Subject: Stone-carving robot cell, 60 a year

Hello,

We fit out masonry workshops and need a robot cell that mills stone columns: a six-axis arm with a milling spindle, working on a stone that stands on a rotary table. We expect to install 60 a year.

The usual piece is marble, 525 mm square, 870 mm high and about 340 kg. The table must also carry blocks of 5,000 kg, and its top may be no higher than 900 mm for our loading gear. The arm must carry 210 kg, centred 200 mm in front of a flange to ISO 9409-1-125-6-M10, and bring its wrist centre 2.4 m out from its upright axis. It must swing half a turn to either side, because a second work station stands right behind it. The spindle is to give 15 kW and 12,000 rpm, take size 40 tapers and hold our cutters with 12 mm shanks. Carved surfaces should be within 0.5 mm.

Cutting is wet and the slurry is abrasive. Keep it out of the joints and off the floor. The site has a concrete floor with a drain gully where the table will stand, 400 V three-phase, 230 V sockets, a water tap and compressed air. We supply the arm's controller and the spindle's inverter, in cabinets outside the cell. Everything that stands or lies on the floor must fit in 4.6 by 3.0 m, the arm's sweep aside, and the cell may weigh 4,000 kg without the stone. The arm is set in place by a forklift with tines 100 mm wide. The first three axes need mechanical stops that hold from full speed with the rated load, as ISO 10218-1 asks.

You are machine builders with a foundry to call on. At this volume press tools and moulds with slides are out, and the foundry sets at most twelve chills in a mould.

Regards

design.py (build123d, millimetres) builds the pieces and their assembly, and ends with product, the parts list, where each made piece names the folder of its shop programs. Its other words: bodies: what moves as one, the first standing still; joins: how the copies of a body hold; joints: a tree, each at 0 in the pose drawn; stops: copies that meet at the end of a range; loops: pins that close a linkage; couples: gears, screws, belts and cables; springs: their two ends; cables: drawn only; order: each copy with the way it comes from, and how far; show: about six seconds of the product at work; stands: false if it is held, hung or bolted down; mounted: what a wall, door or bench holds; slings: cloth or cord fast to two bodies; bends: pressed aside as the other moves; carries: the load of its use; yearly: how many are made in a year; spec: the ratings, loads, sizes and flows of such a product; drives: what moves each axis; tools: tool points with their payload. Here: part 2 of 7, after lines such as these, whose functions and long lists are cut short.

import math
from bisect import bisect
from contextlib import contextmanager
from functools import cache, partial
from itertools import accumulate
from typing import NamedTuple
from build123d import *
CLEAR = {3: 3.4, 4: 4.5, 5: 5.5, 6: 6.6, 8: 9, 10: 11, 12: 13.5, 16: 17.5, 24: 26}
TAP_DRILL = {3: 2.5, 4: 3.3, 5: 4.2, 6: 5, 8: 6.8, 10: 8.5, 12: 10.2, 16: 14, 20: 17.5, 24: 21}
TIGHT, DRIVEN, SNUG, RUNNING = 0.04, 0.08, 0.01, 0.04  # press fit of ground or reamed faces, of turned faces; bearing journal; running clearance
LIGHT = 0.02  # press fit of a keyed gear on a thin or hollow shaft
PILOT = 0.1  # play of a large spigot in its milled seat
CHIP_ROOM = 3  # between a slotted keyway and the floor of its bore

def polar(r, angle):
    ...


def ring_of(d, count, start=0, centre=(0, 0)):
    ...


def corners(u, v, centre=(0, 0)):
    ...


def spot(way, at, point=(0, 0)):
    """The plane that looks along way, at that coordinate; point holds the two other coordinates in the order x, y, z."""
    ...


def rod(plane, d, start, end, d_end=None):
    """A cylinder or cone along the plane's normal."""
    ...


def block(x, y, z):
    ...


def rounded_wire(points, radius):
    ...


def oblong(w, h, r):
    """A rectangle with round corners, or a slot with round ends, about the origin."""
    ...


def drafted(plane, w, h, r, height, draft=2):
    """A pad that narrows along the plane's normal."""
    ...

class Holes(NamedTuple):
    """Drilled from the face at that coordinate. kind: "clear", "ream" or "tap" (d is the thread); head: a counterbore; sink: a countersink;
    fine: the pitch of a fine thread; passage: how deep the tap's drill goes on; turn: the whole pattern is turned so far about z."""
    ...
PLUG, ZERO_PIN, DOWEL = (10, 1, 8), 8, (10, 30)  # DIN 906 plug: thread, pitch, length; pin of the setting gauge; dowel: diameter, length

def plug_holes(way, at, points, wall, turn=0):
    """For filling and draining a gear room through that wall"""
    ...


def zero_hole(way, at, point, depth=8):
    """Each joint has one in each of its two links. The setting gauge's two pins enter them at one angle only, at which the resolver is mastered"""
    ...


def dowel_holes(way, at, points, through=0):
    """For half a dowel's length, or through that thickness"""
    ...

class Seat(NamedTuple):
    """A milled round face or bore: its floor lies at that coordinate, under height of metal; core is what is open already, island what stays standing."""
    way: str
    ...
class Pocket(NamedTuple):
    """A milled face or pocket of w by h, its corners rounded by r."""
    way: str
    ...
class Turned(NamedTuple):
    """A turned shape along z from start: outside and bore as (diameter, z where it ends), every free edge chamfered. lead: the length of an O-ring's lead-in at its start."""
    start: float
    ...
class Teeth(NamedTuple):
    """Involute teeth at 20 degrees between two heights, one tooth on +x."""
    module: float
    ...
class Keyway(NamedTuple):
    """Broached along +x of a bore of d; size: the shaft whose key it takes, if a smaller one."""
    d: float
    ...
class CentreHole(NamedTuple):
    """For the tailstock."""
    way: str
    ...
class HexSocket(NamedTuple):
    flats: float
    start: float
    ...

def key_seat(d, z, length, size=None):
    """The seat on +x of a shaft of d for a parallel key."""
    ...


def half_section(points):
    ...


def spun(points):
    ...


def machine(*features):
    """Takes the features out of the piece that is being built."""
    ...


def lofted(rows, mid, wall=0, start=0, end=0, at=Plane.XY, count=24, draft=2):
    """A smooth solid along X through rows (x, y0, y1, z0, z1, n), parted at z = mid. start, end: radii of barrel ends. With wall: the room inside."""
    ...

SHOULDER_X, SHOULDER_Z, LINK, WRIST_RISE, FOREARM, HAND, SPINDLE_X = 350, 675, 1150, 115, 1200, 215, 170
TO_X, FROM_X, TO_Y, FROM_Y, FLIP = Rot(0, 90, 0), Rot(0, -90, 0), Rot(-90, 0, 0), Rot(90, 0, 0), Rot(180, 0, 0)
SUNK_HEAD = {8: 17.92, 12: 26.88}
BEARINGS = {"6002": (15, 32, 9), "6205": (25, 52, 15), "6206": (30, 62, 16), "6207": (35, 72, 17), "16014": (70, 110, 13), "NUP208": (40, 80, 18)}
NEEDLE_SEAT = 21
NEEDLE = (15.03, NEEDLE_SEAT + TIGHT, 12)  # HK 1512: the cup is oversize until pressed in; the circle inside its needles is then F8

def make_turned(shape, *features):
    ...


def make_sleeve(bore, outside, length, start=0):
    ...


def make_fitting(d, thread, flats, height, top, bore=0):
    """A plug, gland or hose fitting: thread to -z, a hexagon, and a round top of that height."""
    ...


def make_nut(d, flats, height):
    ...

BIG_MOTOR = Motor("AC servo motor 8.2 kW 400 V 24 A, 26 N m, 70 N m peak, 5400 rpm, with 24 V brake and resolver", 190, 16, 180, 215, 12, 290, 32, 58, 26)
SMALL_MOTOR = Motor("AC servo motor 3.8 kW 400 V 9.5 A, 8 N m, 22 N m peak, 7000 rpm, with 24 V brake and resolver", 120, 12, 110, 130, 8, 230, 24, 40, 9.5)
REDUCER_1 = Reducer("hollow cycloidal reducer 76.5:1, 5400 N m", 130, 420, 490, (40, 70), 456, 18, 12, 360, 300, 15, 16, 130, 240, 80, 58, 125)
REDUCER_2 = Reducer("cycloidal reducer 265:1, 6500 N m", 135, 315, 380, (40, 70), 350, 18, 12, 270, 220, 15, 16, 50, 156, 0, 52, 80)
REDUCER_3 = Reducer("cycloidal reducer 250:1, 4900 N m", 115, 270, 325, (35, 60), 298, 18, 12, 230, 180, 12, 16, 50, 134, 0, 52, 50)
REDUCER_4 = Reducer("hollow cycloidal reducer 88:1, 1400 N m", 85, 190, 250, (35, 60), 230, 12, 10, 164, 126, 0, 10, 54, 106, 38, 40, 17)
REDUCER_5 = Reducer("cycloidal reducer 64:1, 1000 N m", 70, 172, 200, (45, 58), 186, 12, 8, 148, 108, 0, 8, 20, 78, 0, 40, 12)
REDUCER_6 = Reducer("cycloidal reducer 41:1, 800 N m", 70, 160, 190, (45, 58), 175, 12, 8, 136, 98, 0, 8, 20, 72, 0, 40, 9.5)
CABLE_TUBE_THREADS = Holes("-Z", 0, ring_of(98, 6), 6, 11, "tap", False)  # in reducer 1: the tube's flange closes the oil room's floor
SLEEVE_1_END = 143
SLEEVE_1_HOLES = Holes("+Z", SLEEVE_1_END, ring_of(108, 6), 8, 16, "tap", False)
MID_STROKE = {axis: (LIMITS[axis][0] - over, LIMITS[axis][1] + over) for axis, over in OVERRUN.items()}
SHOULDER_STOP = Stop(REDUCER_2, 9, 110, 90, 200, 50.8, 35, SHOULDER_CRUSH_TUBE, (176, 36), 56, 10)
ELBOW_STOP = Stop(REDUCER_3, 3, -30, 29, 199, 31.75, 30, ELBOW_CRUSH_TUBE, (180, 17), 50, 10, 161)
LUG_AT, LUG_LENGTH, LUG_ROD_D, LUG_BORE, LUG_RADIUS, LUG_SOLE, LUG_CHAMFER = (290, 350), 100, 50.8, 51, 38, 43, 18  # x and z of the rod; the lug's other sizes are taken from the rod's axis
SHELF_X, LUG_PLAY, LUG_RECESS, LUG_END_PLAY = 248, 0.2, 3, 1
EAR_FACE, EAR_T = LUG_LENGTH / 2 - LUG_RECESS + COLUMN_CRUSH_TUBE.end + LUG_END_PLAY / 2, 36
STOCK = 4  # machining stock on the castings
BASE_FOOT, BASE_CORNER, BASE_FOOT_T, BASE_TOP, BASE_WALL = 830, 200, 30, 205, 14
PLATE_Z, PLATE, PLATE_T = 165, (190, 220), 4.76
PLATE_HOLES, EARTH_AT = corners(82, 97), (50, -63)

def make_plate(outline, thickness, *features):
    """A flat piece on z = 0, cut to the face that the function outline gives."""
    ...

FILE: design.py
def pierced(face, *holes):
    """The face with round holes, each (diameter, points)."""
    return Face(face.outer_wire(), [*face.inner_wires(), *(Pos(p) * Wire.make_circle(d / 2) for d, points in holes for p in points)])


def disc(d):
    return Face(Wire.make_circle(d / 2))


# The plate's y runs downward: every fluid has a bulkhead of its own, below the sockets
CONNECTORS = {"Motor connector": ((-36, -13), 60, 52), "Data connector": ((0, -63), 24, 10), "Spindle connector": ((36, -13), 40, 26)}  # place, body, way for the leads
BULKHEADS = {"Water bulkhead": (20, ((-50, 67),)), "Coolant bulkhead": (16, ((-25, 43), (25, 43))), "Air bulkhead": (16, ((0, 67),)), "Drain bulkhead": (20, ((50, 67),))}  # thread, places
BULKHEAD_SIZE, BULKHEAD_TAIL = {16: (19, 2.8, 8), 20: (24, 3, 11)}, 30  # flats, nut, bore; length on each side of the plate
DRAIN_THREAD = Holes("+Z", 18, ((0, 0),), 16, 14, "tap", False, fine=1.5, passage=15)


def connector_plate_outline():
    return pierced(oblong(*PLATE, 8), (CLEAR[6], PLATE_HOLES), (CLEAR[8], [EARTH_AT]), *((d + 0.5, [p]) for p, d, _ in CONNECTORS.values()), *((d + 0.5, points) for d, points in BULKHEADS.values()))


def make_connector_plate():
    return make_plate(connector_plate_outline, PLATE_T)


@cache
def make_connector(name):
    """Keyed panel socket, held in the plate between its flange and its nut."""
    _, d, way = CONNECTORS[name]
    with BuildPart() as socket:
        revolve(Turned(-18, ((d, PLATE_T), (d + 10, PLATE_T + 5), (d, PLATE_T + 32)), ((way, -8), (0, PLATE_T + 12), (d - 6, PLATE_T + 32))).face(), Axis.Z)
        add(block((d / 2 - 5, d / 2 - 1), (-1.5, 1.5), (PLATE_T + 12, PLATE_T + 30)))
    return socket.part


def make_connector_nut(name):
    d = CONNECTORS[name][1]
    return make_sleeve(d, d + 10, 6, -6)


def make_bulkhead(d):
    """A union with a cap nut for the hose at each end."""
    flats, _, bore = BULKHEAD_SIZE[d]
    return make_fitting(d, PLATE_T + BULKHEAD_TAIL, flats, 8, BULKHEAD_TAIL - 8, bore)


@cache
def make_drain_bulkhead():
    d = BULKHEADS["Drain bulkhead"][0]
    flats, _, bore = BULKHEAD_SIZE[d]
    with BuildPart() as union:
        add([rod(Plane.XY, d, -PLATE_T - BULKHEAD_TAIL, 0), *HexSocket(flats, 0, DRAIN_THREAD.at).solids()])
        machine(DRAIN_THREAD, Holes("+Z", DRAIN_THREAD.at, ((0, 0),), bore, DRAIN_THREAD.at + PLATE_T + BULKHEAD_TAIL))
    return union.part


def make_bulkhead_nut(d):
    return make_nut(d, *BULKHEAD_SIZE[d][:2])


# ---------------------------------------------------------------- column and axis 1

COLUMN_FOOT = BASE_TOP + REDUCER_1.flange_z[1]
GEAR_ROOM, DECK = (400, 380), 404  # diameter and ceiling
CENTRE_TEETH, PINION_1_TEETH = Teeth(3, 80, 0, 30, 0.06), Teeth(3, 24, 0, 33, 0.06)  # bought with ground flanks, for 20 m/s
MOTOR_1_AT = (0, (CENTRE_TEETH.pitch + PINION_1_TEETH.pitch) / 2)
CENTRE_GEAR_Z, PINION_1_Z = BASE_TOP + SLEEVE_1_END - 3, DECK - BIG_MOTOR.shaft_length
CENTRE_GEAR = Turned(0, ((CENTRE_TEETH.tip, 30),), ((130.04, 3), (84, 30)))
CENTRE_GEAR_HOLES = Holes("+Z", 30, SLEEVE_1_HOLES.points, CLEAR[8], 27, head=(15, 9))
PINION_1 = Turned(0, ((PINION_1_TEETH.tip, PINION_1_TEETH.end),), ((32 - TIGHT, PINION_1_TEETH.end),))
PINION_CAP = Turned(-8, ((48, 0),))  # its screw draws the pinion on until the cap meets the shaft's end
PINION_CAP_SINK = Holes("-Z", PINION_CAP.start, ((0, 0),), CLEAR[12], -PINION_CAP.start, sink=SUNK_HEAD[12])
PINION_1_KEYWAY = Keyway(32, 0, PINION_1.end)
TUBE_SEAL = (80, 100, 10)
CABLE_TUBE_END = GEAR_ROOM[1] + TUBE_SEAL[2] + 1 - BASE_TOP
CABLE_TUBE = Turned(-8, ((112, 0), (80 - RUNNING, CABLE_TUBE_END)), ((69.85, CABLE_TUBE_END),), 1)
CABLE_TUBE_HOLES = Holes("-Z", CABLE_TUBE.start, CABLE_TUBE_THREADS.points, CLEAR[6], -CABLE_TUBE.start)
# Axis 1's cables hang on the axis and twist between two grommets, one in the column over the tube and one in a stay in the pedestal.
# From the connector plate they come down to the stay through a third grommet, in the pedestal's top
GROMMET, GROMMET_SEAT, GROMMET_Z, TWIST_LENGTH, DESCENT_X, DESCENT_BEND = (91, 20), 88, DECK - 10, 1050, -120, 105
SLEEVE, LANE_RADIUS = 34, 25  # the dress pack's braided sleeve lies in the middle of the bundle
SLEEVE_LANES = {"power": polar(8.2, 90), "signal": polar(12.2, 20), "hoses": tuple(polar(11.2, 173 + 53.5 * k) for k in range(4))}  # of the lines inside it
LANES = {1: (14, 135), 2: (14, 45), 3: (14, 189), 4: (11, 243), 5: (11, 297), 6: (11, 351), "data": (6, 90)}  # each cable's diameter and angle
GROMMET_HOLES = tuple(Holes("+Z", GROMMET[1], (p,), d, GROMMET[1]) for d, p in ((SLEEVE, (0, 0)), *((d, polar(LANE_RADIUS, angle)) for d, angle in LANES.values())))
LINK_FACE_2 = -185  # y of reducer 2's output face
DRUM_FACE, MOTOR_2_FACE, DRUM_END, DRUM = LINK_FACE_2 + REDUCER_2.flange_z[1], -20, 130, 392
SHOULDER = (SHOULDER_X, SHOULDER_Z)
TAIL_PIN, TAIL_FACE, BALANCER_Y = (-415, 548), -250, -290
TAIL_ROOM, TAIL_ROOM_BACK = (50, 64), 10  # its diameters at both ends, and how far it lies behind the pin
BOX_AT, BOX_Z = (-335, -45), 622
BRACKET_AT, BRACKET_FACE, BRACKET_BOLT = (-30, 350), -250, 30
SPINE = ((-482, 483, 613, -34, 100, 3.5), (-390, 470, 616, -34, 102, 3.5), (-300, 418, 618, -34, 104, 4), (-220, 372, 622, -34, 106, 4), (-80, 320, 660, -34, 106, 4), (80, 320, 735, -34, 104, 4), (190, 370, 790, -34, 100, 4), (250, 520, 810, -34, 98, 4))  # x, z, z, -y, -y
HORN = ((350, 122, 212, -86, 86, 3), (404, 124, 275, -96, 92, 3.5), (480, 135, 395, -106, 96, 4), (560, 160, 478, -110, 98, 4), (640, 190, 515, -110, 98, 4))  # z, x, x, y, y
COLUMN_WINDOW = ((-75, DECK + 10), (112, DECK + 10), (112, 560), (-75, 530))
TAIL_POCKET = ((-345, 490), (-225, 428), (-105, 428), (-105, 612), (-225, 592), (-345, 588))
COLUMN_POCKETS = {
    1: (TAIL_POCKET, ((-78, 556), (146, 592), (148, 722), (-78, 614)), ((162, 422), (250, 422), (335, 472), (230, 505), (180, 552))),
    -1: (TAIL_POCKET, ((-78, 556), (162, 600), (150, 654), (151, 706), (166, 754), (-78, 614)), ((138, 422), (250, 422), (345, 473), (281, 486), (221, 521), (172, 578), (138, 570))),
}
COLUMN_WEB = 10
EAR_X, EAR_H, EAR_LEAD, SHELF_BACK, SHELF_H = (212, 332), 82, 1, 60, 56  # for the stop lug's rod and back, as cast at the parting
EAR_SOLE = LUG_AT[1] - EAR_H / 2
EAR_SPOT_FACES = tuple(Seat(way, side * (EAR_FACE + EAR_T), LUG_AT, 56, STOCK + 1) for way, side in (("+Y", 1), ("-Y", -1)))
BOX_HOLES = corners(50, 25)
GEAR_ROOM_PLUGS = Holes("+Z", DECK + 2, ((-125, 105), (125, 125), (105, -135), (-105, -135)), PLUG[0], DECK + 2 - GEAR_ROOM[1], "tap", fine=PLUG[1])  # for filling and venting
COLUMN_BOLTING = (GEAR_ROOM_PLUGS, Holes("-Y", -COLUMN_WEB, ((-315, 540), (-140, 460), (-140, 580), (100, 620), (110, 680), (205, 465), (270, 465)), 9, 2 * COLUMN_WEB))  # also for cable ties

COLUMN_CUTS = (
    Seat("-Z", COLUMN_FOOT, (0, 0), 496, STOCK + 3, 400),
    Seat("-Z", COLUMN_FOOT + 62, (0, 0), REDUCER_1.body, 62, GEAR_ROOM[0] - 4),
    Seat("-Z", GEAR_ROOM[1] + TUBE_SEAL[2], (0, 0), TUBE_SEAL[1], TUBE_SEAL[2] + 1, 80),
    Holes("-Z", COLUMN_FOOT, REDUCER_1.case_holes, 12, 24, "tap", False),
    Pocket("+Z", DECK, (0, MOTOR_1_AT[1] + 10), 200, 216, 10, 9),
    Seat("+Z", DECK - 5, MOTOR_1_AT, BIG_MOTOR.spigot, 5),
    Seat("+Z", GEAR_ROOM[1] - 1, MOTOR_1_AT, 84, 20),
    Holes("+Z", DECK, ring_of(BIG_MOTOR.circle, 4, 45, MOTOR_1_AT), 12, 17, "tap", False, passage=20),
    Pocket("+Z", BOX_Z, BOX_AT, 170, 140, 10, STOCK + 1),
    Holes("+Z", BOX_Z, tuple((BOX_AT[0] + u, BOX_AT[1] + v) for u, v in BOX_HOLES), 6, 12, "tap", False),
    Seat("-Y", DRUM_FACE, SHOULDER, DRUM + 10, STOCK + 1, 295),
    Seat("-Y", LINK_FACE_2 + REDUCER_2.length + 2, SHOULDER, REDUCER_2.body, 67, 295),
    Holes("-Y", DRUM_FACE, ring_of(REDUCER_2.circle, REDUCER_2.bolts, 180 / REDUCER_2.bolts, SHOULDER), 12, 24, "tap", False),
    Seat("-Y", TAIL_FACE, TAIL_PIN, 124, STOCK + 1),
    Seat("-Y", TAIL_FACE + 62, TAIL_PIN, 45, 62, 10),
    Holes("-Y", TAIL_FACE + 62, (TAIL_PIN,), 16, 28, "tap", False, passage=32),
    Pocket("-Y", BRACKET_FACE, BRACKET_AT, 116, 64, 10, STOCK + 1),
    Holes("-Y", BRACKET_FACE, tuple((BRACKET_AT[0] + u, BRACKET_AT[1]) for u in (-BRACKET_BOLT, BRACKET_BOLT)), 10, 20, "tap", False),
    Seat("+Y", MOTOR_2_FACE, SHOULDER, 270, STOCK + 1, 70),
    Seat("+Y", MOTOR_2_FACE - 5, SHOULDER, BIG_MOTOR.spigot, 5, 70),
    Holes("+Y", MOTOR_2_FACE, ring_of(BIG_MOTOR.circle, 4, 45, SHOULDER), 12, 17, "tap", False, passage=21),
    zero_hole("+Z", DECK + 2, (-190, 80), 12),
    zero_hole("+X", SHOULDER_X + DRUM / 2, (-65, SHOULDER_Z), 11),
    # For the stop lug: the shelf's edge, the ears' faces with a lead-in at their mouth, and the holes for the rod's bolts
    Pocket("-Z", EAR_SOLE + SHELF_H + 1, (SHELF_X + 12, 0), 24, 2 * EAR_FACE, 10, SHELF_H + 1),
    *(Pocket("-Z", EAR_SOLE + EAR_H - 3, (SHELF_X + 48, side * (EAR_FACE - 12)), 96, 24, 10, EAR_H - 6) for side in (1, -1)),
    *(Pocket("-Z", EAR_SOLE + EAR_H - 3, (EAR_X[1] - 1, side * (EAR_FACE + EAR_LEAD - 12)), 28, 24, 10, EAR_H - 6) for side in (1, -1)),
    *EAR_SPOT_FACES,
    *(Holes(face.way, face.at, (LUG_AT,), 25, EAR_T) for face in EAR_SPOT_FACES),
)


def side_pocket(points, start, end, radius=16, draft=2):
    """A cast pocket in the column's side, its floor at y = start."""
    floor = Pos(0, start, 0) * FROM_Y * rounded_wire(points, radius)
    return Solid.extrude_taper(Face(floor), Vector(0, end - start, 0), -draft)


def column_room():
    """The gear room over reducer 1, and the way for the cable tube."""
    r, z = GEAR_ROOM[0] / 2, GEAR_ROOM[1]
    return spun([(0, COLUMN_FOOT - STOCK), (r + 5, COLUMN_FOOT - STOCK), (r, z - 4), (r - 4, z), (GROMMET_SEAT / 2, z), (GROMMET_SEAT / 2, DECK + 12), (0, DECK + 12)])


def drum_room():
    """Reducer 2 sits in its one end and motor 2 in the other."""
    R, floor = DRUM / 2, LINK_FACE_2 + REDUCER_2.length + 2
    line = [(0, DRUM_FACE - 40), (153, DRUM_FACE - 40), (153, DRUM_FACE), (150, floor - 4), (146, floor), (40, floor), (42, MOTOR_2_FACE + STOCK), (R - 46, MOTOR_2_FACE + STOCK), (R - 34, MOTOR_2_FACE + 14),
            (R - 22, DRUM_END - 8), (R - 20, DRUM_END + 40), (0, DRUM_END + 40)]
    return Pos(SHOULDER_X, 0, SHOULDER_Z) * TO_Y * spun(line)


def tail_room():
    """Set back in the balancer's boss, so that the wall toward the spine is thick enough to feed the floor of the axle's seat"""
    return rod(spot("+Y", 0, (TAIL_PIN[0] - TAIL_ROOM_BACK, TAIL_PIN[1])), TAIL_ROOM[0], TAIL_FACE + 104, 100, TAIL_ROOM[1])


def ear_bar(x, height, length):
    """From the parting along +y, between those two x, on the ears' sole."""
    return drafted(spot("+Y", 0, (sum(x) / 2, EAR_SOLE + height / 2)), x[1] - x[0], height, 12, length, 1.2)


def column_ears():
    """On the foot's front: the shelf, with an ear at each end."""
    length = EAR_FACE + EAR_T + STOCK
    ear = ear_bar(EAR_X, EAR_H, length) & block(EAR_X, (EAR_FACE - STOCK, length), (0, DECK))
    half = ear.fuse(ear_bar((SHELF_BACK, SHELF_X + 2 * STOCK), SHELF_H, length))
    return half.fuse(half.mirror(Plane.XZ))


@cache
def column_casting():
    """Round foot, shoulder drum on a horn, and a ribbed spine that ends in the balancer's boss; parted at y = 0."""
    r, R, face = REDUCER_1.flange / 2, DRUM / 2, DRUM_FACE - STOCK
    with BuildPart() as casting:
        revolve(half_section([(0, COLUMN_FOOT - STOCK), (r, COLUMN_FOOT - STOCK), (r, DECK - 30), (r - 7, DECK - 11), (r - 24, DECK - 3), (r - 40, DECK + 4), (0, DECK + 4)]), Axis.Z)
        extrude(Face(Wire.make_polygon([(-r, y, DECK + z) for y, z in ((0, 2), (r, -3), (r, 10), (-r, 10), (-r, -3))])), 2 * r, dir=(1, 0, 0), mode=Mode.SUBTRACT)
        add(lofted(SPINE, 0, start=66, at=Plane.XZ))
        add(lofted(HORN, 0, at=Plane((0, 0, 0), x_dir=(0, 0, 1), z_dir=(0, 1, 0)), count=12))
        add(Pos(SHOULDER_X, 0, SHOULDER_Z) * TO_Y * spun([(0, face), (R - 4, face), (R, 0), (R - 4, DRUM_END - 8), (R - 10, DRUM_END), (0, DRUM_END)]))
        add(rod(spot("-Y", 0, TAIL_PIN), 124, 0, STOCK - TAIL_FACE, 100))
        add(drafted(spot("+Y", 0, (0, DECK - 17)), 204, 49, 12, MOTOR_1_AT[1] + 100, 1))
        add(drafted(spot("-Y", 0, (BOX_AT[0], BOX_Z - 12)), 150, 32, 8, 105, 1))
        add(drafted(spot("+Y", 0, (BOX_AT[0], BOX_Z - 12)), 150, 32, 8, 14, 1))
        add(drafted(spot("-Y", -200, BRACKET_AT), 100, 48, 12, -200 - BRACKET_FACE + STOCK))
        add(column_ears())
        add([side_pocket(COLUMN_WINDOW, 0, y) for y in (-112, 56)], mode=Mode.SUBTRACT)
        add([side_pocket(points, side * COLUMN_WEB, side * 114) for side, pockets in COLUMN_POCKETS.items() for points in pockets], mode=Mode.SUBTRACT)
        add([column_room(), drum_room(), tail_room(), rod(spot("+Y", TAIL_FACE - STOCK, TAIL_PIN), 38, 0, 62, 34)], mode=Mode.SUBTRACT)
    return casting.part


@cache
def make_column():
    with BuildPart() as column:
        add(column_casting())
        machine(*COLUMN_BOLTING, *COLUMN_CUTS)
    return column.part


def make_centre_gear():
    return make_turned(CENTRE_GEAR, CENTRE_TEETH, CENTRE_GEAR_HOLES)


def make_pinion_1():
    return make_turned(PINION_1, PINION_1_TEETH, PINION_1_KEYWAY)


def make_pinion_cap():
    return make_turned(PINION_CAP, PINION_CAP_SINK)


def make_cable_tube():
    return make_turned(CABLE_TUBE, CABLE_TUBE_HOLES)


def make_harness_grommet():
    """Slit to each hole. Its seat is smaller, and squeezes it onto the cables."""
    return make_turned(Turned(0, (GROMMET,), edge=2), *GROMMET_HOLES)


# ---------------------------------------------------------------- link arm; x along it, y forward, z along axes 2 and 3

LINK_FACE_3, LINK_MID, LINK_WALL, LINK_RIM, HUB_T = -265, -310, 16, -405, 37
LINK_ROWS = ((-200, -200, 200, -396, -205, 4), (60, -195, 200, -398, -205, 4), (250, -112, 182, -398, -205, 3.6), (450, -58, 162, -398, -208, 3.4), (650, -42, 150, -396, -215, 3.4),
             (850, -60, 150, -393, -238, 3.4), (990, -118, 158, -390, -274, 3.8), (1110, -160, 162, -388, -282, 4), (1312, -162, 162, -388, -282, 4))
HUBS = ((0, LINK_FACE_2, REDUCER_2, 286), (LINK, LINK_FACE_3, REDUCER_3, 244))  # place, face, reducer, opening
HEEL, HEEL_D, HEEL_Z, HEEL_PIN = (-40, -190), 96, (-362, -228), 48
HEEL_SLOT = ((-90, 110), (-300, -142), (BALANCER_Y - 31, BALANCER_Y + 31))
HEEL_BORE = Seat("+Z", HEEL_Z[0], HEEL, HEEL_PIN, HEEL_Z[1] + 12 - HEEL_Z[0], HEEL_PIN - 0.5)  # through both ears in one cut
ROD_SWEEP = 199  # the slot runs on to this angle, for the balancer's rod with the arm laid forward into its stop
LINK_WINDOWS, LINK_WINDOW = ((340, 40), (880, 44)), 70  # ways for the harness
COVER_T, CLAMP_BOLT = 7.94, 50
LINK_CLAMPS = ((64, 17), (912, 30))
CLAMP_FACE = LINK_RIM - COVER_T
# The lugs that meet the shoulder's and the elbow's stop: their sections as (radius, z), clear of the reducers' cases and screws, and the angles of their flanks
LUG_SECTIONS = (((140, -225), (140, -182), (160.5, -182), (161, -166), (198, -166), (224, -225)),
                ((163.5, -290), (165, -234), (198, -234), (224, -290)))
LUG_FLANKS = ([SHOULDER_STOP.middle + side * SHOULDER_STOP.reach - limit for side, limit in zip((1, -1), MID_STROKE["axis 2"])],
              [ELBOW_STOP.middle + side * ELBOW_STOP.reach + limit for side, limit in zip((-1, 1), MID_STROKE["axis 3"])])
ELBOW_LUG_FOOT = ((160, -290), (161, -267), (214, -267), (225, -290)), (LUG_FLANKS[1][0] - 7, LUG_FLANKS[1][1] + 7)  # wider than the lug, under the stop's way


def hub_cuts(x, face, r, opening):
    return (Seat("+Z", face + 5, (x, 0), r.carrier + 44, STOCK + 1, 90), Seat("+Z", face, (x, 0), r.carrier, 5, 90), Holes("+Z", face, ring_of(r.out_circle, r.out_bolts, 0, (x, 0)), CLEAR[16], HUB_T + STOCK), dowel_holes("+Z", face, r.dowel((x, 0))),
            Holes("+Z", face, r.drain((x, 0)), CLEAR[12], HUB_T + STOCK),  # for the reducer's drain plug and a drain tube
            Seat("-Z", LINK_RIM, (x, 0), opening + 60, STOCK + 1, opening - 10), Seat("-Z", face - HUB_T, (x, 0), r.out_circle + 28, STOCK + 1, 90), Holes("-Z", LINK_RIM, ring_of(opening + 24, 6, 30, (x, 0)), 6, 12, "tap", False))


LINK_DRAINS = ((215, 125), (215, -60), (540, 55)), ((790, 105), (790, -5), (975, 95), (975, -50))  # also its clamping holes
LINK_BOLTING = (Holes("+Z", -200, LINK_DRAINS[0], 9, 60), Holes("+Z", -228, LINK_DRAINS[1], 9, 80), Holes("-Z", -400, sum(LINK_DRAINS, ()), 9, 50))
LINK_CUTS = (
    *hub_cuts(*HUBS[0]), *hub_cuts(*HUBS[1]),
    *(Seat("+Z", floor, p, LINK_WINDOW, height) for p, floor, height in zip(LINK_WINDOWS, (-232, -280), (30, 48))),
    Seat("-Z", HEEL_Z[0] + 2, HEEL, HEEL_PIN + 10, 50),
    HEEL_BORE,
    Pocket("-Z", CLAMP_FACE, LINK_CLAMPS[1], 64, 150, 10, STOCK + 1),
    Holes("-Z", CLAMP_FACE, tuple((LINK_CLAMPS[1][0], LINK_CLAMPS[1][1] + v) for v in (-CLAMP_BOLT, CLAMP_BOLT)), 8, 17, "tap", False),
    zero_hole("+Y", LINK_ROWS[0][2] + 1, (0, LINK_MID + 12), 10),
    zero_hole("+X", LINK_ROWS[-1][0] + 1, (0, LINK_MID - 20), 10),
)


def link_lug(points, flanks, draft=1.2):
    low, top = min(z for _, z in points), max(z for _, z in points)
    wedge = Face(Wire.make_polygon([polar(r, angle) for r, way in ((100, -1), (300, 1)) for angle in flanks[::way]]))
    return spun(points) & Solid.extrude_taper(Pos(0, 0, top) * wedge, Vector(0, 0, low - top), -draft)


@cache
def link_skin():
    mid = spot("+Z", LINK_MID, HEEL)
    with BuildPart() as skin:
        add(lofted(LINK_ROWS, LINK_MID, start=200, end=162, count=36))
        for x, face, r, opening in HUBS:
            add(rod(spot("+Z", 0, (x, 0)), r.carrier + 38, face - HUB_T - 8, face + 5 + STOCK, r.carrier + 32))
            add(rod(spot("-Z", 0, (x, 0)), opening + 50, 352, STOCK - LINK_RIM, opening + 46))
        add(mid.location * spun([(0, HEEL_Z[0] - LINK_MID), (HEEL_D / 2 - 3, HEEL_Z[0] - LINK_MID), (HEEL_D / 2, 0), (HEEL_D / 2 - 4, HEEL_Z[1] - LINK_MID), (0, HEEL_Z[1] - LINK_MID)]))
        add(drafted(spot("-Z", -376, LINK_CLAMPS[1]), 44, 132, 14, STOCK - 376 - CLAMP_FACE))
        add([Pos(x, 0) * link_lug(points, flanks) for (x, *_), points, flanks in zip(HUBS, LUG_SECTIONS, LUG_FLANKS)])
        add(Pos(LINK, 0) * link_lug(*ELBOW_LUG_FOOT))
    return skin.part


@cache
def link_room():
    with BuildPart() as room:
        add(lofted(LINK_ROWS, LINK_MID, LINK_WALL, start=200, end=162, count=36))
        add(rod(spot("+Z", 0, HEEL), HEEL_D - 10, -420, -200), mode=Mode.SUBTRACT)
        for x, face, r, opening in HUBS:
            add(rod(spot("+Z", 0, (x, 0)), r.carrier + 26, face - HUB_T - STOCK, face), mode=Mode.SUBTRACT)
            add([rod(spot("+Z", 0, (x, 0)), opening, LINK_RIM - STOCK - 30, -340), rod(spot("+Z", 0, (x, 0)), 100, -345, face + 5 + STOCK + 30)])
        add([block(*HEEL_SLOT), Rot(0, 0, ROD_SWEEP) * block((120, 260), (0, 160), HEEL_SLOT[2])])
    return room.part


@cache
def make_link_arm():
    with BuildPart() as link:
        add(link_skin())
        add(link_room(), mode=Mode.SUBTRACT)
        machine(*LINK_BOLTING, *LINK_CUTS)
    return link.part


def hub_cover_outline(opening):
    return pierced(disc(opening + 42), (CLEAR[6], ring_of(opening + 24, 6, 30)))


def shoulder_cover_outline():
    return hub_cover_outline(HUBS[0][3])


def elbow_cover_outline():
    return hub_cover_outline(HUBS[1][3])


SHOULDER_COVER_HOLES = Holes("-Z", 0, tuple((LINK_CLAMPS[0][0], LINK_CLAMPS[0][1] + v) for v in (-CLAMP_BOLT, CLAMP_BOLT)), 8, COVER_T, "tap")
ELBOW_COVER_T = 3.04


def make_shoulder_cover():
    return make_plate(shoulder_cover_outline, COVER_T, SHOULDER_COVER_HOLES)


def make_elbow_cover():
    return make_plate(elbow_cover_outline, ELBOW_COVER_T)


# ---------------------------------------------------------------- forearm; origin on axis 3, parted at y = 0

FOREARM_ROWS = ((-72, -120, 238, -132, 132, 5), (60, -135, 242, -134, 134, 5), (200, -105, 242, -130, 130, 4), (380, -30, 238, -122, 122, 3), (560, -4, 235, -119, 119, 2.2), (690, -6, 236, -121, 121, 2))  # x, z, z, y, y
FOREARM_WALL, FOREARM_BACK, FOREARM_FRONT, FOREARM_D = 15, -78, 701, 250
ELBOW_FACE, MOTOR_3_FACE, ELBOW_GAP = LINK_FACE_3 + REDUCER_3.flange_z[1], 168, 140
WHEEL_TEETH, PINION_TEETH = Teeth(2, 60, 0, 16), Teeth(2, 24, 0, 18)  # all the wrist's spur gears are bought with ground flanks, for up to 17 m/s
SHAFT_RADIUS = (WHEEL_TEETH.pitch + PINION_TEETH.pitch) / 2
SHAFT_ANGLE = {4: 0, 5: 120, 6: 240}  # about axis 4, from straight down
SHAFTS = tuple((polar(SHAFT_RADIUS, a)[1], WRIST_RISE - polar(SHAFT_RADIUS, a)[0]) for a in SHAFT_ANGLE.values())
CASE_BOLTS = tuple(polar(110, a + side) for a in SHAFT_ANGLE.values() for side in (30, 60, 90))
POSTS, POST_PAD, POST_PAD_HALF, POST_BOLT = ((40, 30), (330, 30)), 256, 54, 40
CASE_DOWEL, CASE_SPIGOT = polar(110, 45), (100, 5)
BOSS_HOLES = tuple(polar(152, a) for a in (140, 180, 220))
FOREARM_BOLTING = (Holes("-Y", ELBOW_FACE - STOCK, BOSS_HOLES, TAP_DRILL[10], -ELBOW_FACE + STOCK - ELBOW_GAP),)  # clamping holes, two of them tapped later for the harness
FOREARM_CUTS = (
    Seat("-Y", ELBOW_FACE, (0, 0), 345, STOCK + 1, 250),
    Seat("-Y", LINK_FACE_3 + REDUCER_3.length + 1, (0, 0), REDUCER_3.body, 56, 250),
    Holes("-Y", ELBOW_FACE, REDUCER_3.case_holes, 12, 34, "tap", False),  # 2.5 diameters of thread hold a class 12.9 screw in the T6 casting
    Holes("+Y", -ELBOW_GAP, BOSS_HOLES[1:], 10, 22, "tap", False),
    zero_hole("+Z", 167, (0, -154), 10),
    Seat("+Y", MOTOR_3_FACE, (0, 0), 275, STOCK + 3),
    Seat("+Y", MOTOR_3_FACE - 5, (0, 0), BIG_MOTOR.spigot, 5),
    Seat("+Y", ELBOW_GAP - 6, (0, 0), 84, MOTOR_3_FACE - ELBOW_GAP + 1),
    Holes("+Y", MOTOR_3_FACE, BIG_MOTOR.bolts, 12, 17, "tap", False),
    Pocket("-X", FOREARM_BACK, (0, 94), 274, 290, 10, STOCK + 1),
    *(Seat("-X", FOREARM_BACK + 4, p, SMALL_MOTOR.spigot, 4) for p in SHAFTS),
    *(Seat("-X", FOREARM_BACK + 36, p, 50, 32) for p in SHAFTS),
    Holes("-X", FOREARM_BACK, tuple(q for p in SHAFTS for q in ring_of(SMALL_MOTOR.circle, 4, 45, p)), 8, 16, "tap", False),
    Seat("+X", FOREARM_FRONT, (0, WRIST_RISE), FOREARM_D + 12, STOCK + 3, 80),
    *(Seat("+X", FOREARM_FRONT - 46, p, 44, 46) for p in SHAFTS),
    Seat("+X", FOREARM_FRONT - CASE_SPIGOT[1] - 1, (0, WRIST_RISE), CASE_SPIGOT[0], CASE_SPIGOT[1] + 1, 80),
    dowel_holes("+X", FOREARM_FRONT, ((CASE_DOWEL[1], WRIST_RISE - CASE_DOWEL[0]),)),
    Holes("+X", FOREARM_FRONT, tuple((v, WRIST_RISE - u) for u, v in CASE_BOLTS), 10, 24, "tap", False),
    *(Pocket("+Z", POST_PAD, p, 130, 130, 10, STOCK + 4) for p in POSTS),
    Holes("+Z", POST_PAD, tuple(q for p in POSTS for q in corners(POST_BOLT, POST_BOLT, p)), 10, 20, "tap", False, passage=23),
)


@cache
def forearm_skin():
    back = FOREARM_BACK - STOCK
    with BuildPart() as skin:
        add(lofted(FOREARM_ROWS, 0, at=Plane.XZ, count=16))
        add([rod(spot("-Y", 0), 334, 96, STOCK - ELBOW_FACE, 328), rod(spot("+Y", 0), 266, 100, MOTOR_3_FACE + STOCK, 260)])
        add(block((-200, FOREARM_BACK + 2), (-ELBOW_GAP, ELBOW_GAP), (-200, 200)), mode=Mode.SUBTRACT)
        extrude(spot("+X", back, (0, 94)) * oblong(270, 262, 18), 34, dir=(1, 0, 0))
        add(Pos(0, 0, WRIST_RISE) * TO_X * spun([(0, FOREARM_FRONT - 64), (FOREARM_D / 2 - 8, FOREARM_FRONT - 64), (FOREARM_D / 2, FOREARM_FRONT - 44), (FOREARM_D / 2, FOREARM_FRONT + STOCK - 1), (0, FOREARM_FRONT + STOCK - 1)]))
        add([drafted(spot(way, 0, (x, POST_PAD - 26)), 116, 64, 5, POST_PAD_HALF + side * y, 1.2) for x, y in POSTS for way, side in (("+Y", 1), ("-Y", -1))])
        add(FROM_Y * spun([(0, -LINK_FACE_3 - REDUCER_3.length - 1), (126, -LINK_FACE_3 - REDUCER_3.length - 1), (129, 152), (131, 215), (0, 215)]), mode=Mode.SUBTRACT)
    return skin.part


@cache
def forearm_room():
    with BuildPart() as room:
        add([lofted(FOREARM_ROWS, 0, FOREARM_WALL, at=Plane.XZ, count=16), rod(spot("+Y", 0), 222, 60, ELBOW_GAP - 4)])
        add([block((-100, FOREARM_BACK + 32), (-200, 200), (-200, 300)), block((FOREARM_FRONT - 44, 800), (-200, 200), (-200, 300))], mode=Mode.SUBTRACT)
        add([rod(spot("+Y", 0), 84, -190, 0), rod(spot("+X", 0, (0, WRIST_RISE)), 92, 600, FOREARM_FRONT + STOCK + 60)])
    return room.part


@cache
def make_forearm():
    with BuildPart() as forearm:
        add(forearm_skin())
        add(forearm_room(), mode=Mode.SUBTRACT)
        machine(*FOREARM_BOLTING, *FOREARM_CUTS)
    return forearm.part


# Elbow shaft and couplings are warmed, and go on until the floors of their bores meet the motors' shafts.
MOTOR_3_END, WRIST_MOTOR_END = MOTOR_3_FACE - BIG_MOTOR.shaft_length, FOREARM_BACK + SMALL_MOTOR.shaft_length
ELBOW_SHAFT = Turned(-178, ((32, -125), (33, 20), (50.8, 160)), ((0, MOTOR_3_END), (32 - TIGHT, 160)))
ELBOW_SHAFT_CUTS = (key_seat(32, -151, 40), Keyway(32, MOTOR_3_END + CHIP_ROOM, 160))
HEX, HEX_PLAY = 19.05, 0.04
COUPLING = Turned(FOREARM_BACK + 4, ((38, -34), (32, -10)), ((24 - TIGHT, WRIST_MOTOR_END), (19, -10)), 1)
COUPLING_CUTS = (HexSocket(HEX + HEX_PLAY, WRIST_MOTOR_END, -10), Keyway(24, FOREARM_BACK + 4, WRIST_MOTOR_END))
CASE_FLOOR, CASE_FRONT, CASE_SINK = FOREARM_FRONT + 46, 835, 14
WRIST_BACK = CASE_FRONT + REDUCER_4.flange_z[1]
WHEEL_X = {6: 751, 5: 770, 4: 789}
DRIVE_SHAFT = (WRIST_MOTOR_END + 0.3, FOREARM_FRONT + 15.7)
# A tube between two hexagon stubs: it first whirls at 9000 rpm, and the motors turn 6900 at most.
SHAFT_TUBE, STUB, STUB_TIP, STUB_LEAD, PLUG_DEPTH = (31.75, 1.5), 88, 18, 2.5, 16
SHAFT_PLUG = Turned(0, ((SHAFT_TUBE[0] - 2 * SHAFT_TUBE[1] - 0.1, PLUG_DEPTH), (SHAFT_TUBE[0], 20)), ((19, 20),))
PLUG_SOCKET = HexSocket(HEX + 0.1, 0, SHAFT_PLUG.end)
SHAFT_TUBE_Z = (DRIVE_SHAFT[0] + STUB - PLUG_DEPTH, DRIVE_SHAFT[1] - STUB + PLUG_DEPTH)
GEAR_CASE = Turned(FOREARM_FRONT - CASE_SPIGOT[1], ((CASE_SPIGOT[0] - PILOT, FOREARM_FRONT), (FOREARM_D, CASE_FRONT)), ((26, CASE_FLOOR - 9), (32, CASE_FLOOR), (REDUCER_4.body, CASE_FRONT)), 1)
PINION_SEAT = FOREARM_FRONT + 2 * BEARINGS["6206"][2]
PINION_SEAL, PINION_SEAL_SEAT = (36, 52, 7), PINION_SEAT + 9  # between the oil and the greased bearings
CASE_PLUGS = tuple(plug_holes("+X", FOREARM_D / 2, ((0, 779),), 14, turn) for turn in SHAFT_ANGLE.values())
CASE_RIM_HOLES = (*CASE_PLUGS, zero_hole("+X", FOREARM_D / 2, (0, 820), 7))

GEAR_CASE_CUTS = (
    *(Seat("+Z", CASE_FLOOR, polar(SHAFT_RADIUS, a), 58, CASE_FRONT - CASE_FLOOR) for a in SHAFT_ANGLE.values()),
    *(Seat("-Z", floor, polar(SHAFT_RADIUS, a), d, floor - mouth) for d, mouth, floor in (
        (BEARINGS["6206"][1], FOREARM_FRONT, PINION_SEAT), (PINION_SEAL[1], PINION_SEAT, PINION_SEAL_SEAT), (PINION_SEAL[1] - 6, PINION_SEAL_SEAT, CASE_FLOOR + 1)) for a in SHAFT_ANGLE.values()),
    *(Holes(way, at, CASE_BOLTS, CLEAR[10], (CASE_FRONT - FOREARM_FRONT) / 2, head=head) for way, at, head in (("+Z", CASE_FRONT, (18, CASE_SINK)), ("-Z", FOREARM_FRONT, ()))),
    Holes("+Z", CASE_FRONT, REDUCER_4.case_holes, 10, 28, "tap", False),
    dowel_holes("-Z", FOREARM_FRONT, (CASE_DOWEL,)),
)
WHEEL_KEYWAYS = {4: Keyway(54, 0, 16), 5: Keyway(32, 0, 16, 20), 6: Keyway(15, 0, 16)}
WHEELS = {axis: Turned(0, ((WHEEL_TEETH.tip, 16),), ((way.d - {4: TIGHT, 5: 0, 6: LIGHT - SNUG}[axis], 16),), 1) for axis, way in WHEEL_KEYWAYS.items()}
PINION, PINION_KEYWAY = Turned(0, ((PINION_TEETH.tip, PINION_TEETH.end),), ((20, PINION_TEETH.end),), 1), Keyway(20, 0, PINION_TEETH.end)
PINION_SHAFTS = {axis: Turned(FOREARM_FRONT - 12, ((30 + SNUG, PINION_SEAT), (PINION_SEAL[0], x - 1), (20 + LIGHT, x + 17)), ((19, FOREARM_FRONT + 22), (0, x + 17)), 1) for axis, x in WHEEL_X.items()}
PINION_KEYS = {axis: key_seat(20, x + 8, 14) for axis, x in WHEEL_X.items()}
PINION_SOCKET = HexSocket(HEX + HEX_PLAY, FOREARM_FRONT - 12, FOREARM_FRONT + 16)


def make_elbow_shaft():
    return make_turned(ELBOW_SHAFT, *ELBOW_SHAFT_CUTS, CentreHole("-Z", ELBOW_SHAFT.start))


def make_coupling():
    return make_turned(COUPLING, *COUPLING_CUTS)


@cache
def make_shaft_stub():
    with BuildPart() as stub:
        add(HexSocket(HEX, 0, STUB).solids())
        tip = STUB_TIP / 2
        revolve(half_section([(tip, STUB), (tip + STUB_LEAD, STUB), (tip + STUB_LEAD, STUB - STUB_LEAD)]), Axis.Z, mode=Mode.SUBTRACT)
    return stub.part


def make_shaft_plug():
    return make_turned(SHAFT_PLUG, PLUG_SOCKET)


def make_shaft_tube():
    d, wall = SHAFT_TUBE
    return make_turned(Turned(SHAFT_TUBE_Z[0], ((d, SHAFT_TUBE_Z[1]),), ((d - 2 * wall, SHAFT_TUBE_Z[1]),), 0))


def make_gear_case():
    return make_turned(GEAR_CASE, *GEAR_CASE_CUTS, *CASE_RIM_HOLES)


def make_wheel(axis):
    return make_turned(WHEELS[axis], WHEEL_TEETH, WHEEL_KEYWAYS[axis])


def make_wrist_pinion():
    return make_turned(PINION, PINION_TEETH, PINION_KEYWAY)


def make_pinion_shaft(axis):
    return make_turned(PINION_SHAFTS[axis], PINION_KEYS[axis], PINION_SOCKET)


# ---------------------------------------------------------------- anchors of the harness for axes 3 to 6

HARNESS, ANCHOR_T = 36, 6.35  # the bundle in its braided sleeve
GLAND_AT, HARNESS_GLAND = polar(204, 200), (50, 16, 55, 9, 22)  # on the forearm; thread, its length, flats, hexagon, dome
CLAMP_ANGLE, CLAMP_RADIUS = 140, 240  # about axis 2
BLOCK_CLAMP, BLOCK_BOLTS = (71, 30, 58), ((-26, 0), (26, 0))  # DIN 3015, group 5
ANCHOR_BOLTS = tuple(polar(REDUCER_2.circle / 2, side * 180 / REDUCER_2.bolts) for side in (-1, 1))
ANCHOR_THREADS = Holes("+Z", ANCHOR_T, tuple((CLAMP_RADIUS + u, v) for u, v in BLOCK_BOLTS), 6, ANCHOR_T, "tap")


def elbow_anchor_outline():
    return pierced(Face(rounded_wire([(-138, 16), (-138, -46), (-100, -92), (-112, -114), (-228, -110), (-232, -40), (-168, 16)], 8)), (CLEAR[10], BOSS_HOLES[1:]), (HARNESS_GLAND[0] + 0.5, [GLAND_AT]))


def make_elbow_anchor():
    return make_plate(elbow_anchor_outline, ANCHOR_T)


def shoulder_anchor_outline():
    return pierced(Face(rounded_wire([(160, -44), (200, -44), (280, -18), (280, 18), (200, 44), (160, 44)], 6)), (CLEAR[12], ANCHOR_BOLTS))


def make_shoulder_anchor():
    return make_plate(shoulder_anchor_outline, ANCHOR_T, ANCHOR_THREADS)


@cache
def make_block_clamp():
    """The harness runs along y."""
    with BuildPart() as clamp:
        extrude(oblong(*BLOCK_CLAMP[:2], 3), BLOCK_CLAMP[2], dir=(0, 0, 1))
        add(rod(spot("+Y", 0, (0, BLOCK_CLAMP[2] / 2)), HARNESS, -BLOCK_CLAMP[1], BLOCK_CLAMP[1]), mode=Mode.SUBTRACT)
        machine(Holes("+Z", BLOCK_CLAMP[2], BLOCK_BOLTS, CLEAR[6], BLOCK_CLAMP[2]))
    return clamp.part


# ---------------------------------------------------------------- wrist; origin at its centre, y along axis 5

CROSS_TEETH, IDLER_TEETH = Teeth(2, 40, 104, 120), Teeth(2, 50, 0, 16)
GEAR_Y = CROSS_TEETH.start
IDLER_X = -(WHEEL_TEETH.pitch + IDLER_TEETH.pitch) / 2
CROSS_X = IDLER_X - (IDLER_TEETH.pitch + CROSS_TEETH.pitch) / 2
NECK_X = WRIST_BACK - FOREARM
CHEEK_IN, CHEEK_OUT, CHEEK_R, ARM_R, SWING_FACE = 58, 98, 113, 62, 32
CHEEK_SEAT = SWING_FACE + REDUCER_5.flange_z[0]
CHEEK_CAST = CHEEK_OUT + 3.5  # before its draft is laid on
BEVEL_SEAT = 56  # from a bevel pair's apex to the first bearing
SHIM = 0.2  # friction shims under the wrist reducers' outputs, whose nine screws alone would slip at peak torque
RETAINER, RETAINER_T, RETAINER_Z, PIN_SEAT = 100, 7.85, 90, 12
COVER_HOLES = tuple((x, side * z) for x, z in ((88, 61), (-88, 61), (-160, 54), (-240, 44)) for side in (1, -1))
CHEEK_FACE, FORK_CORE = ((-78, 0), 396, 236, 10), REDUCER_5.body - 10
BEVEL_ROOM_PLUGS = tuple(plug_holes(way, side * ARM_R, ((CROSS_X, 0),), ARM_R - 30) for way, side in (("+Z", 1), ("-Z", -1)))
WRIST_RIM_HOLES = (*BEVEL_ROOM_PLUGS, zero_hole("-Z", -88, (NECK_X + 8, 0)), zero_hole("+Z", CHEEK_R, (0, -69)))
WRIST_CUTS = (
    *(feature for way, side in (("+Y", 1), ("-Y", -1)) for feature in (
        Pocket(way, side * CHEEK_OUT, *CHEEK_FACE, STOCK + 3),
        Seat(way, side * CHEEK_SEAT, (0, 0), REDUCER_5.flange + 1, CHEEK_OUT - CHEEK_SEAT, FORK_CORE - 2),
        Seat(way, side * (CHEEK_IN - 1), (0, 0), REDUCER_5.body, CHEEK_SEAT - CHEEK_IN + 1, FORK_CORE - 2),
        Seat(way, side * BEVEL_SEAT, (CROSS_X, 0), 72, CHEEK_OUT - BEVEL_SEAT, 64),
        Seat(way, side * RETAINER_Z, (CROSS_X, 0), RETAINER + 1, CHEEK_OUT - RETAINER_Z, 64),
        Holes(way, side * CHEEK_SEAT, REDUCER_5.case_holes, 8, 14, "tap", False, passage=16.5),
        Holes(way, side * CHEEK_OUT, ((IDLER_X, 0),), PIN_SEAT, CHEEK_OUT - CHEEK_IN, "ream"),
        Holes(way, side * CHEEK_OUT, COVER_HOLES, 6, 11, "tap", False, passage=13))),
    Seat("-X", NECK_X - 4, (0, 0), 190, STOCK + 3, 60),
    Seat("-X", NECK_X + SHIM, (0, 0), REDUCER_4.carrier, 4 + SHIM, 60),
    Seat("-X", CROSS_X - BEVEL_SEAT, (0, 0), 72, CROSS_X - BEVEL_SEAT - NECK_X, 64),
    Holes("-X", NECK_X + SHIM, tuple((v, u) for u, v in REDUCER_4.out_holes), 10, 26, "tap"),
)


def cheek_outline(arm, ears=True):
    """The side of the fork in its own plane: a drum on axis 5 and an arm back to the cross shaft."""
    face = disc(2 * CHEEK_R) + Pos(CROSS_X / 2, 0) * oblong(2 * arm - CROSS_X, 2 * arm, arm)
    return (face + [Pos(x, 0) * oblong(18, 2 * z + 18, 9) for x, z in COVER_HOLES[4::2]] if ears else face).face()


@cache
def wrist_skin():
    neck = [(0, NECK_X - 4 - STOCK), (88, NECK_X - 4 - STOCK), (88, NECK_X + 17), (84, NECK_X + 21), (56, NECK_X + 26), (52, NECK_X + 32), (54, CROSS_X), (0, CROSS_X)]
    with BuildPart() as skin:
        add(rod(spot("+Y", 0, (CROSS_X, 0)), 2 * ARM_R, -90, 90))
        add(TO_X * spun(neck))
        for way in ("+Y", "-Y"):
            plane = spot(way, 0)
            for inner, outline in ((CHEEK_IN, cheek_outline(42, False)), (80, cheek_outline(ARM_R))):
                gable = Face(Wire.make_polygon([plane.from_local_coords((-400, v, w)) for v, w in ((0, inner), (120, inner + 2.5), (120, 120), (-120, 120), (-120, inner + 2.5))]))
                add(Solid.extrude(plane * outline, plane.z_dir * CHEEK_CAST) & Solid.extrude(gable, (800, 0, 0)))
    return skin.part


@cache
def wrist_room():
    out = CHEEK_OUT + STOCK + 30
    with BuildPart() as room:
        add([rod(spot("+Y", 0, (CROSS_X, 0)), 66, -out, out), rod(spot("+X", 0), 65, NECK_X - 45, CROSS_X)])
    return room.part


def fork_room():
    """The way through both cheeks on axis 5."""
    return rod(spot("+Y", 0), FORK_CORE, -CHEEK_OUT - 40, CHEEK_OUT + 40)


@cache
def make_wrist_body():
    with BuildPart() as body:
        add(wrist_skin())
        add([wrist_room(), fork_room()], mode=Mode.SUBTRACT)
        machine(*WRIST_CUTS, *WRIST_RIM_HOLES)
    return body.part


OUTPUT_X = HAND - 20
NOSE_FLOOR = OUTPUT_X - REDUCER_6.length - 5
BARREL_FACE, SWING_Y = OUTPUT_X - REDUCER_6.flange_z[1], (-60, 47)
SWING_R, BARREL_R, NOSE_BEARINGS = 81, 95, (41, 90)
# Reducer 5 alone locates axis 5. The far bearing's outer ring sits on a shoulder of the swing housing, and the trunnion slides in its inner ring.
TRUNNION_BEARING, TRUNNION_FLOAT, TRUNNION_SEAL = 32, 1, (80, 110, 10)
SWING_PLUGS = tuple(plug_holes(way, side * SWING_R, ((0, 0),), SWING_R - 26) for way, side in (("+Z", 1), ("-Z", -1)))
SWING_RIM_HOLES = (*SWING_PLUGS, zero_hole("+Z", BARREL_R, (128, 0)))  # the zero hole serves axes 5 and 6
SWING_CUTS = (
    Seat("+Y", CHEEK_IN - 2, (0, 0), 2 * CHEEK_R + 4, 40, 180),
    Seat("+Y", SWING_FACE + 4, (0, 0), REDUCER_5.body + 6, 20),
    Seat("+Y", SWING_FACE - SHIM, (0, 0), REDUCER_5.carrier, 4 + SHIM),
    Holes("+Y", SWING_FACE - SHIM, REDUCER_5.out_holes, 8, 16, "tap", False, passage=18.5),
    Seat("-Y", 2 - CHEEK_IN, (0, 0), 2 * CHEEK_R + 4, 40, 180),
    Seat("-Y", 2 - CHEEK_IN, (0, 0), 2 * SWING_R + 10, STOCK + 3, 50),
    Seat("-Y", -TRUNNION_BEARING, (0, 0), BEARINGS["16014"][1], CHEEK_IN - 2 - TRUNNION_BEARING, 50),
    Seat("-Y", TRUNNION_FLOAT - TRUNNION_BEARING, (0, 0), 102, TRUNNION_FLOAT, 50),
    Seat("+X", BARREL_FACE, (0, 0), 204, STOCK + 3, 40),
    Seat("+X", NOSE_FLOOR, (0, 0), REDUCER_6.body, 17, 40),
    Seat("+X", NOSE_BEARINGS[0] - 4, (0, 0), BEARINGS["6205"][1], NOSE_FLOOR - NOSE_BEARINGS[0] + 4, 44),
    Holes("+X", BARREL_FACE, REDUCER_6.case_holes, 8, 14, "tap", False, passage=16.5),
)


@cache
def swing_skin():
    with BuildPart() as skin:
        add(TO_Y * spun([(0, SWING_Y[0]), (SWING_R - 3, SWING_Y[0]), (SWING_R, 0), (SWING_R - 2, SWING_Y[1]), (0, SWING_Y[1])]))
        add(TO_X * spun([(0, 20), (44, 20), (46, 78), (56, 94), (74, 108), (92, 115), (BARREL_R, 118), (BARREL_R, BARREL_FACE + STOCK), (0, BARREL_FACE + STOCK)]))
    return skin.part


@cache
def swing_room():
    with BuildPart() as room:
        add([rod(spot("+Y", 0), 56, -95, 27), rod(spot("+X", 0), 53.5, 0, NOSE_BEARINGS[0] - 2), rod(spot("+X", 0), 46, 0, BARREL_FACE + STOCK + 35)])
    return room.part


@cache
def make_swing_housing():
    with BuildPart() as swing:
        add(swing_skin())
        add(swing_room(), mode=Mode.SUBTRACT)
        machine(*SWING_CUTS, *SWING_RIM_HOLES)
    return swing.part


WRIST_COVER_T, WRIST_COVER_H, HEAD_ROOM = 7, 32, 2  # flange, height, relief over the screws of reducer and trunnion
COVER_PLUGS = plug_holes("+Z", WRIST_COVER_H, ((0, -45), (0, 45)), 7)
WRIST_COVER_CUTS = (
    Pocket("-Z", 0, *CHEEK_FACE, 3),
    Seat("-Z", HEAD_ROOM, (0, 0), REDUCER_5.flange + 1, HEAD_ROOM, REDUCER_5.body),
    COVER_PLUGS,
    *(Seat("+Z", WRIST_COVER_T, p, 12, 4) for p in COVER_HOLES),
    Holes("-Z", 0, COVER_HOLES, CLEAR[6], WRIST_COVER_T),
)


def gear_hump(more, start, end):
    """Cones over the three gears of a cheek, so much outside their tips."""
    return [rod(spot("+Z", 0, (x, 0)), t.tip + 2 * more + 2, start, end, t.tip + 2 * more) for x, t in ((0, WHEEL_TEETH), (IDLER_X, IDLER_TEETH), (CROSS_X, CROSS_TEETH))]


def wrist_cover_room():
    return rod(Plane.XY, REDUCER_5.body + 8, -2, 6, REDUCER_5.body + 5).fuse(*gear_hump(1.5, -2, WRIST_COVER_H - 6))


@cache
def wrist_cover_casting():
    with BuildPart() as cover:
        extrude(Pos(0, 0, -2) * cheek_outline(ARM_R), WRIST_COVER_T + 4, dir=(0, 0, 1), taper=2)
        add([rod(Plane.XY, REDUCER_5.body + 24, 4, 13, REDUCER_5.body + 14), *gear_hump(6, 4, WRIST_COVER_H)])
        add(wrist_cover_room(), mode=Mode.SUBTRACT)
    return cover.part


@cache
def make_wrist_cover():
    with BuildPart() as cover:
        add(wrist_cover_casting())
        machine(*WRIST_COVER_CUTS)
    return cover.part


# Shafts of the wrist are measured from the apex of their bevel pair.
BEVEL_TEETH, BEVEL_BACKLASH = 20, 0.04
BEVELS = {"large": (24, 30, 46, 56, 32, 20), "small": (14, 20, 26, 35, 15, 15), "nose": (17, 25, 33, 41, 17, 17)}  # toe, heel, hub, back, bore, key size
TUBE_END, INNER_END = FOREARM + CROSS_X - WHEEL_X[5], FOREARM + CROSS_X - CASE_FLOOR + 9
TUBE_NEEDLES = (37, TUBE_END - 30)  # the rear cup lies deeper than wheel 5's seat, whose grip would close it; the bevel's thin hub closes the front one by 0.007
WRIST_TUBE = Turned(TUBE_NEEDLES[0], ((32 + LIGHT, BEVEL_SEAT), (35 + SNUG, 90), (37, TUBE_END - 16), (32 + LIGHT, TUBE_END)),
                    ((NEEDLE_SEAT, TUBE_NEEDLES[0] + NEEDLE[2]), (17, TUBE_NEEDLES[1]), (NEEDLE_SEAT, TUBE_NEEDLES[1] + NEEDLE[2]), (NEEDLE_SEAT + 0.1, TUBE_END)))
WRIST_TUBE_KEYS = (key_seat(32, 47, 14, 20), key_seat(32, TUBE_END - 8, 14, 20))
INNER_SHAFT = Turned(14, ((15 + LIGHT, 35), (15, INNER_END - 29), (15 + SNUG, INNER_END - 11), (15 - 2 * SNUG, INNER_END)), edge=1)
INNER_SHAFT_KEYS = (key_seat(15, 25, 16), key_seat(15, INNER_END - 21, 14))
DRAW_THREAD = Holes("+Z", INNER_END, ((0, 0),), 6, 10, "tap", False)  # a stud in it draws wheel 6 on with 10 kN, of which the bevels feel nothing
CROSS_SHAFTS = {axis: Turned(start, (*tip, (35 + SNUG, 90), (42, GEAR_Y), (32 + TIGHT, CROSS_TEETH.end)))
                for axis, start, tip in ((5, 26, [(32 + TIGHT, BEVEL_SEAT)]), (6, 14, [(15 + LIGHT, 35), (20, BEVEL_SEAT)]))}
CROSS_GEAR, CROSS_KEYWAY, CROSS_GEAR_KEY = Turned(GEAR_Y, ((CROSS_TEETH.tip, CROSS_TEETH.end),), ((32, CROSS_TEETH.end),)), Keyway(32, GEAR_Y, CROSS_TEETH.end, 20), key_seat(32, GEAR_Y + 8, 14, 20)
CROSS_KEYS = {5: key_seat(32, 47, 14, 20), 6: key_seat(15, 25, 16)}
# The axle's and the nose's bearings stand well apart: at 800 N m the nearer one carries 1.8 kN.
AXLE_BEARINGS = (41, 73)
AXLE = Turned(17, ((17 + 2 * SNUG, AXLE_BEARINGS[0]), (25 + SNUG, 88), (31, GEAR_Y), (20, CROSS_TEETH.end)))
AXLE_KEYS = (key_seat(17, 29, 20), key_seat(20, GEAR_Y + 8, 14))
CHEEK_GEAR, CHEEK_KEYWAY = Turned(0, ((WHEEL_TEETH.tip, 16),), ((20 - LIGHT, 16),)), Keyway(20, 0, 16)
IDLER = Turned(0, ((IDLER_TEETH.tip, 16),), ((NEEDLE_SEAT, 16),))
IDLER_PIN = Turned(62, ((PIN_SEAT - RUNNING, 64), (PIN_SEAT + TIGHT, CHEEK_OUT), (15, 120.2), (26, 123)))
THRUST_WASHER = Turned(CHEEK_OUT, ((26, GEAR_Y - 0.1),), ((15.1, GEAR_Y - 0.1),), 0.3)
TRUNNION = Turned(TRUNNION_BEARING, ((70 - 2 * SNUG, TRUNNION_BEARING + BEARINGS["16014"][2] + TRUNNION_FLOAT), (TRUNNION_SEAL[0], 60), (REDUCER_5.body - PILOT, CHEEK_SEAT), (REDUCER_5.flange, 90)),
                  ((46, AXLE_BEARINGS[0]), (52, 90)), 1)
TRUNNION_HOLES = Holes("+Z", 90, REDUCER_5.case_holes, CLEAR[8], 90 - CHEEK_SEAT)
# The bevels push their shafts away from the apex; these rings take that thrust from the bearings into the housings.
NECK_SPACER = Turned(90, ((72 - RUNNING, CROSS_X - NECK_X - 0.1),), ((63, CROSS_X - NECK_X - 0.1),))
CROSS_SPACER = Turned(BEVELS["small"][3], ((41, BEVEL_SEAT),), ((20.1, BEVEL_SEAT),))
CROSS_RETAINER = Turned(0, ((RETAINER, RETAINER_T),), ((63, RETAINER_T),))
AXLE_SPACER = Turned(AXLE_BEARINGS[0] + 15, ((52 - RUNNING, AXLE_BEARINGS[1]),), ((46, AXLE_BEARINGS[1]),))
NOSE_SPACER = Turned(NOSE_BEARINGS[0] + 15, ((31, NOSE_BEARINGS[1]),), ((25.1, NOSE_BEARINGS[1]),))
AXLE_RETAINER, RETAINER_BOLTS = Turned(88, ((52 - RUNNING, TRUNNION.end), (82, 94)), ((46, 94),)), ring_of(68, 3)
AXLE_RETAINER_HOLES, TRUNNION_THREADS = Holes("+Z", AXLE_RETAINER.end, RETAINER_BOLTS, CLEAR[6], 4), Holes("+Z", TRUNNION.end, RETAINER_BOLTS, 6, 10, "tap", False)
NOSE_RETAINER = Turned(105, ((52 - RUNNING, NOSE_FLOOR), (REDUCER_6.body - 0.5, NOSE_FLOOR + 4.9)), ((46, NOSE_FLOOR + 4.9),))
WHEEL_SPACER = Turned(CASE_FLOOR, ((20, WHEEL_X[6]),), ((15.1, WHEEL_X[6]),), 0.3)
FLANGE_BORE = 80  # H7, ISO 9409-1-125-6-M10
TOOL_FLANGE = Turned(-3, ((160, 20),), ((REDUCER_6.carrier, SHIM), (30, 12), (FLANGE_BORE, 20)), 1)
FLANGE_BOLTS, FLANGE_DOWEL = ring_of(125, 6, 30), ((62.5, 0),)
TOOL_FLANGE_CUTS = (Holes("-Z", SHIM, REDUCER_6.out_holes, 8, 20, "tap"), Holes("+Z", 20, FLANGE_BOLTS, 10, 20, "tap"), Holes("+Z", 20, FLANGE_DOWEL, 10, 20, "ream"))
FLANGE_ZERO = zero_hole("-X", -80, (0, 10), 7)


def bevel_gap(heel, reach):
    """A tooth gap of a mitre gear in the plane square to its pitch line, at reach times the heel's distance from the apex."""
    module, cone = 2 * heel / BEVEL_TEETH, heel * math.sqrt(2)
    base = cone * math.cos(math.radians(20))
    unrolled = lambda r: math.tan(a := math.acos(min(base / r, 1))) - a

    def flank(height, side):
        half = (math.pi * module / 2 + BEVEL_BACKLASH) / (2 * cone) + unrolled(cone + height) - unrolled(cone)
        point = Vector(*polar(heel + height / math.sqrt(2), side * math.degrees(half * math.sqrt(2))), heel - height / math.sqrt(2))
        return point * (reach * 2 * heel / (point.X + point.Z))

    left, right = ([flank(h * module, side) for h in (-0.8, -0.4, 0, 0.5, 1.2)] for side in (-1, 1))
    roots = [flank(-1.25 * module, side) for side in (-1, 1)]
    return Wire([Edge.make_line(*roots), Edge.make_line(roots[1], right[0]), Edge.make_spline(right), Edge.make_line(right[-1], left[-1]), Edge.make_spline(left[::-1]), Edge.make_line(left[0], roots[0])])
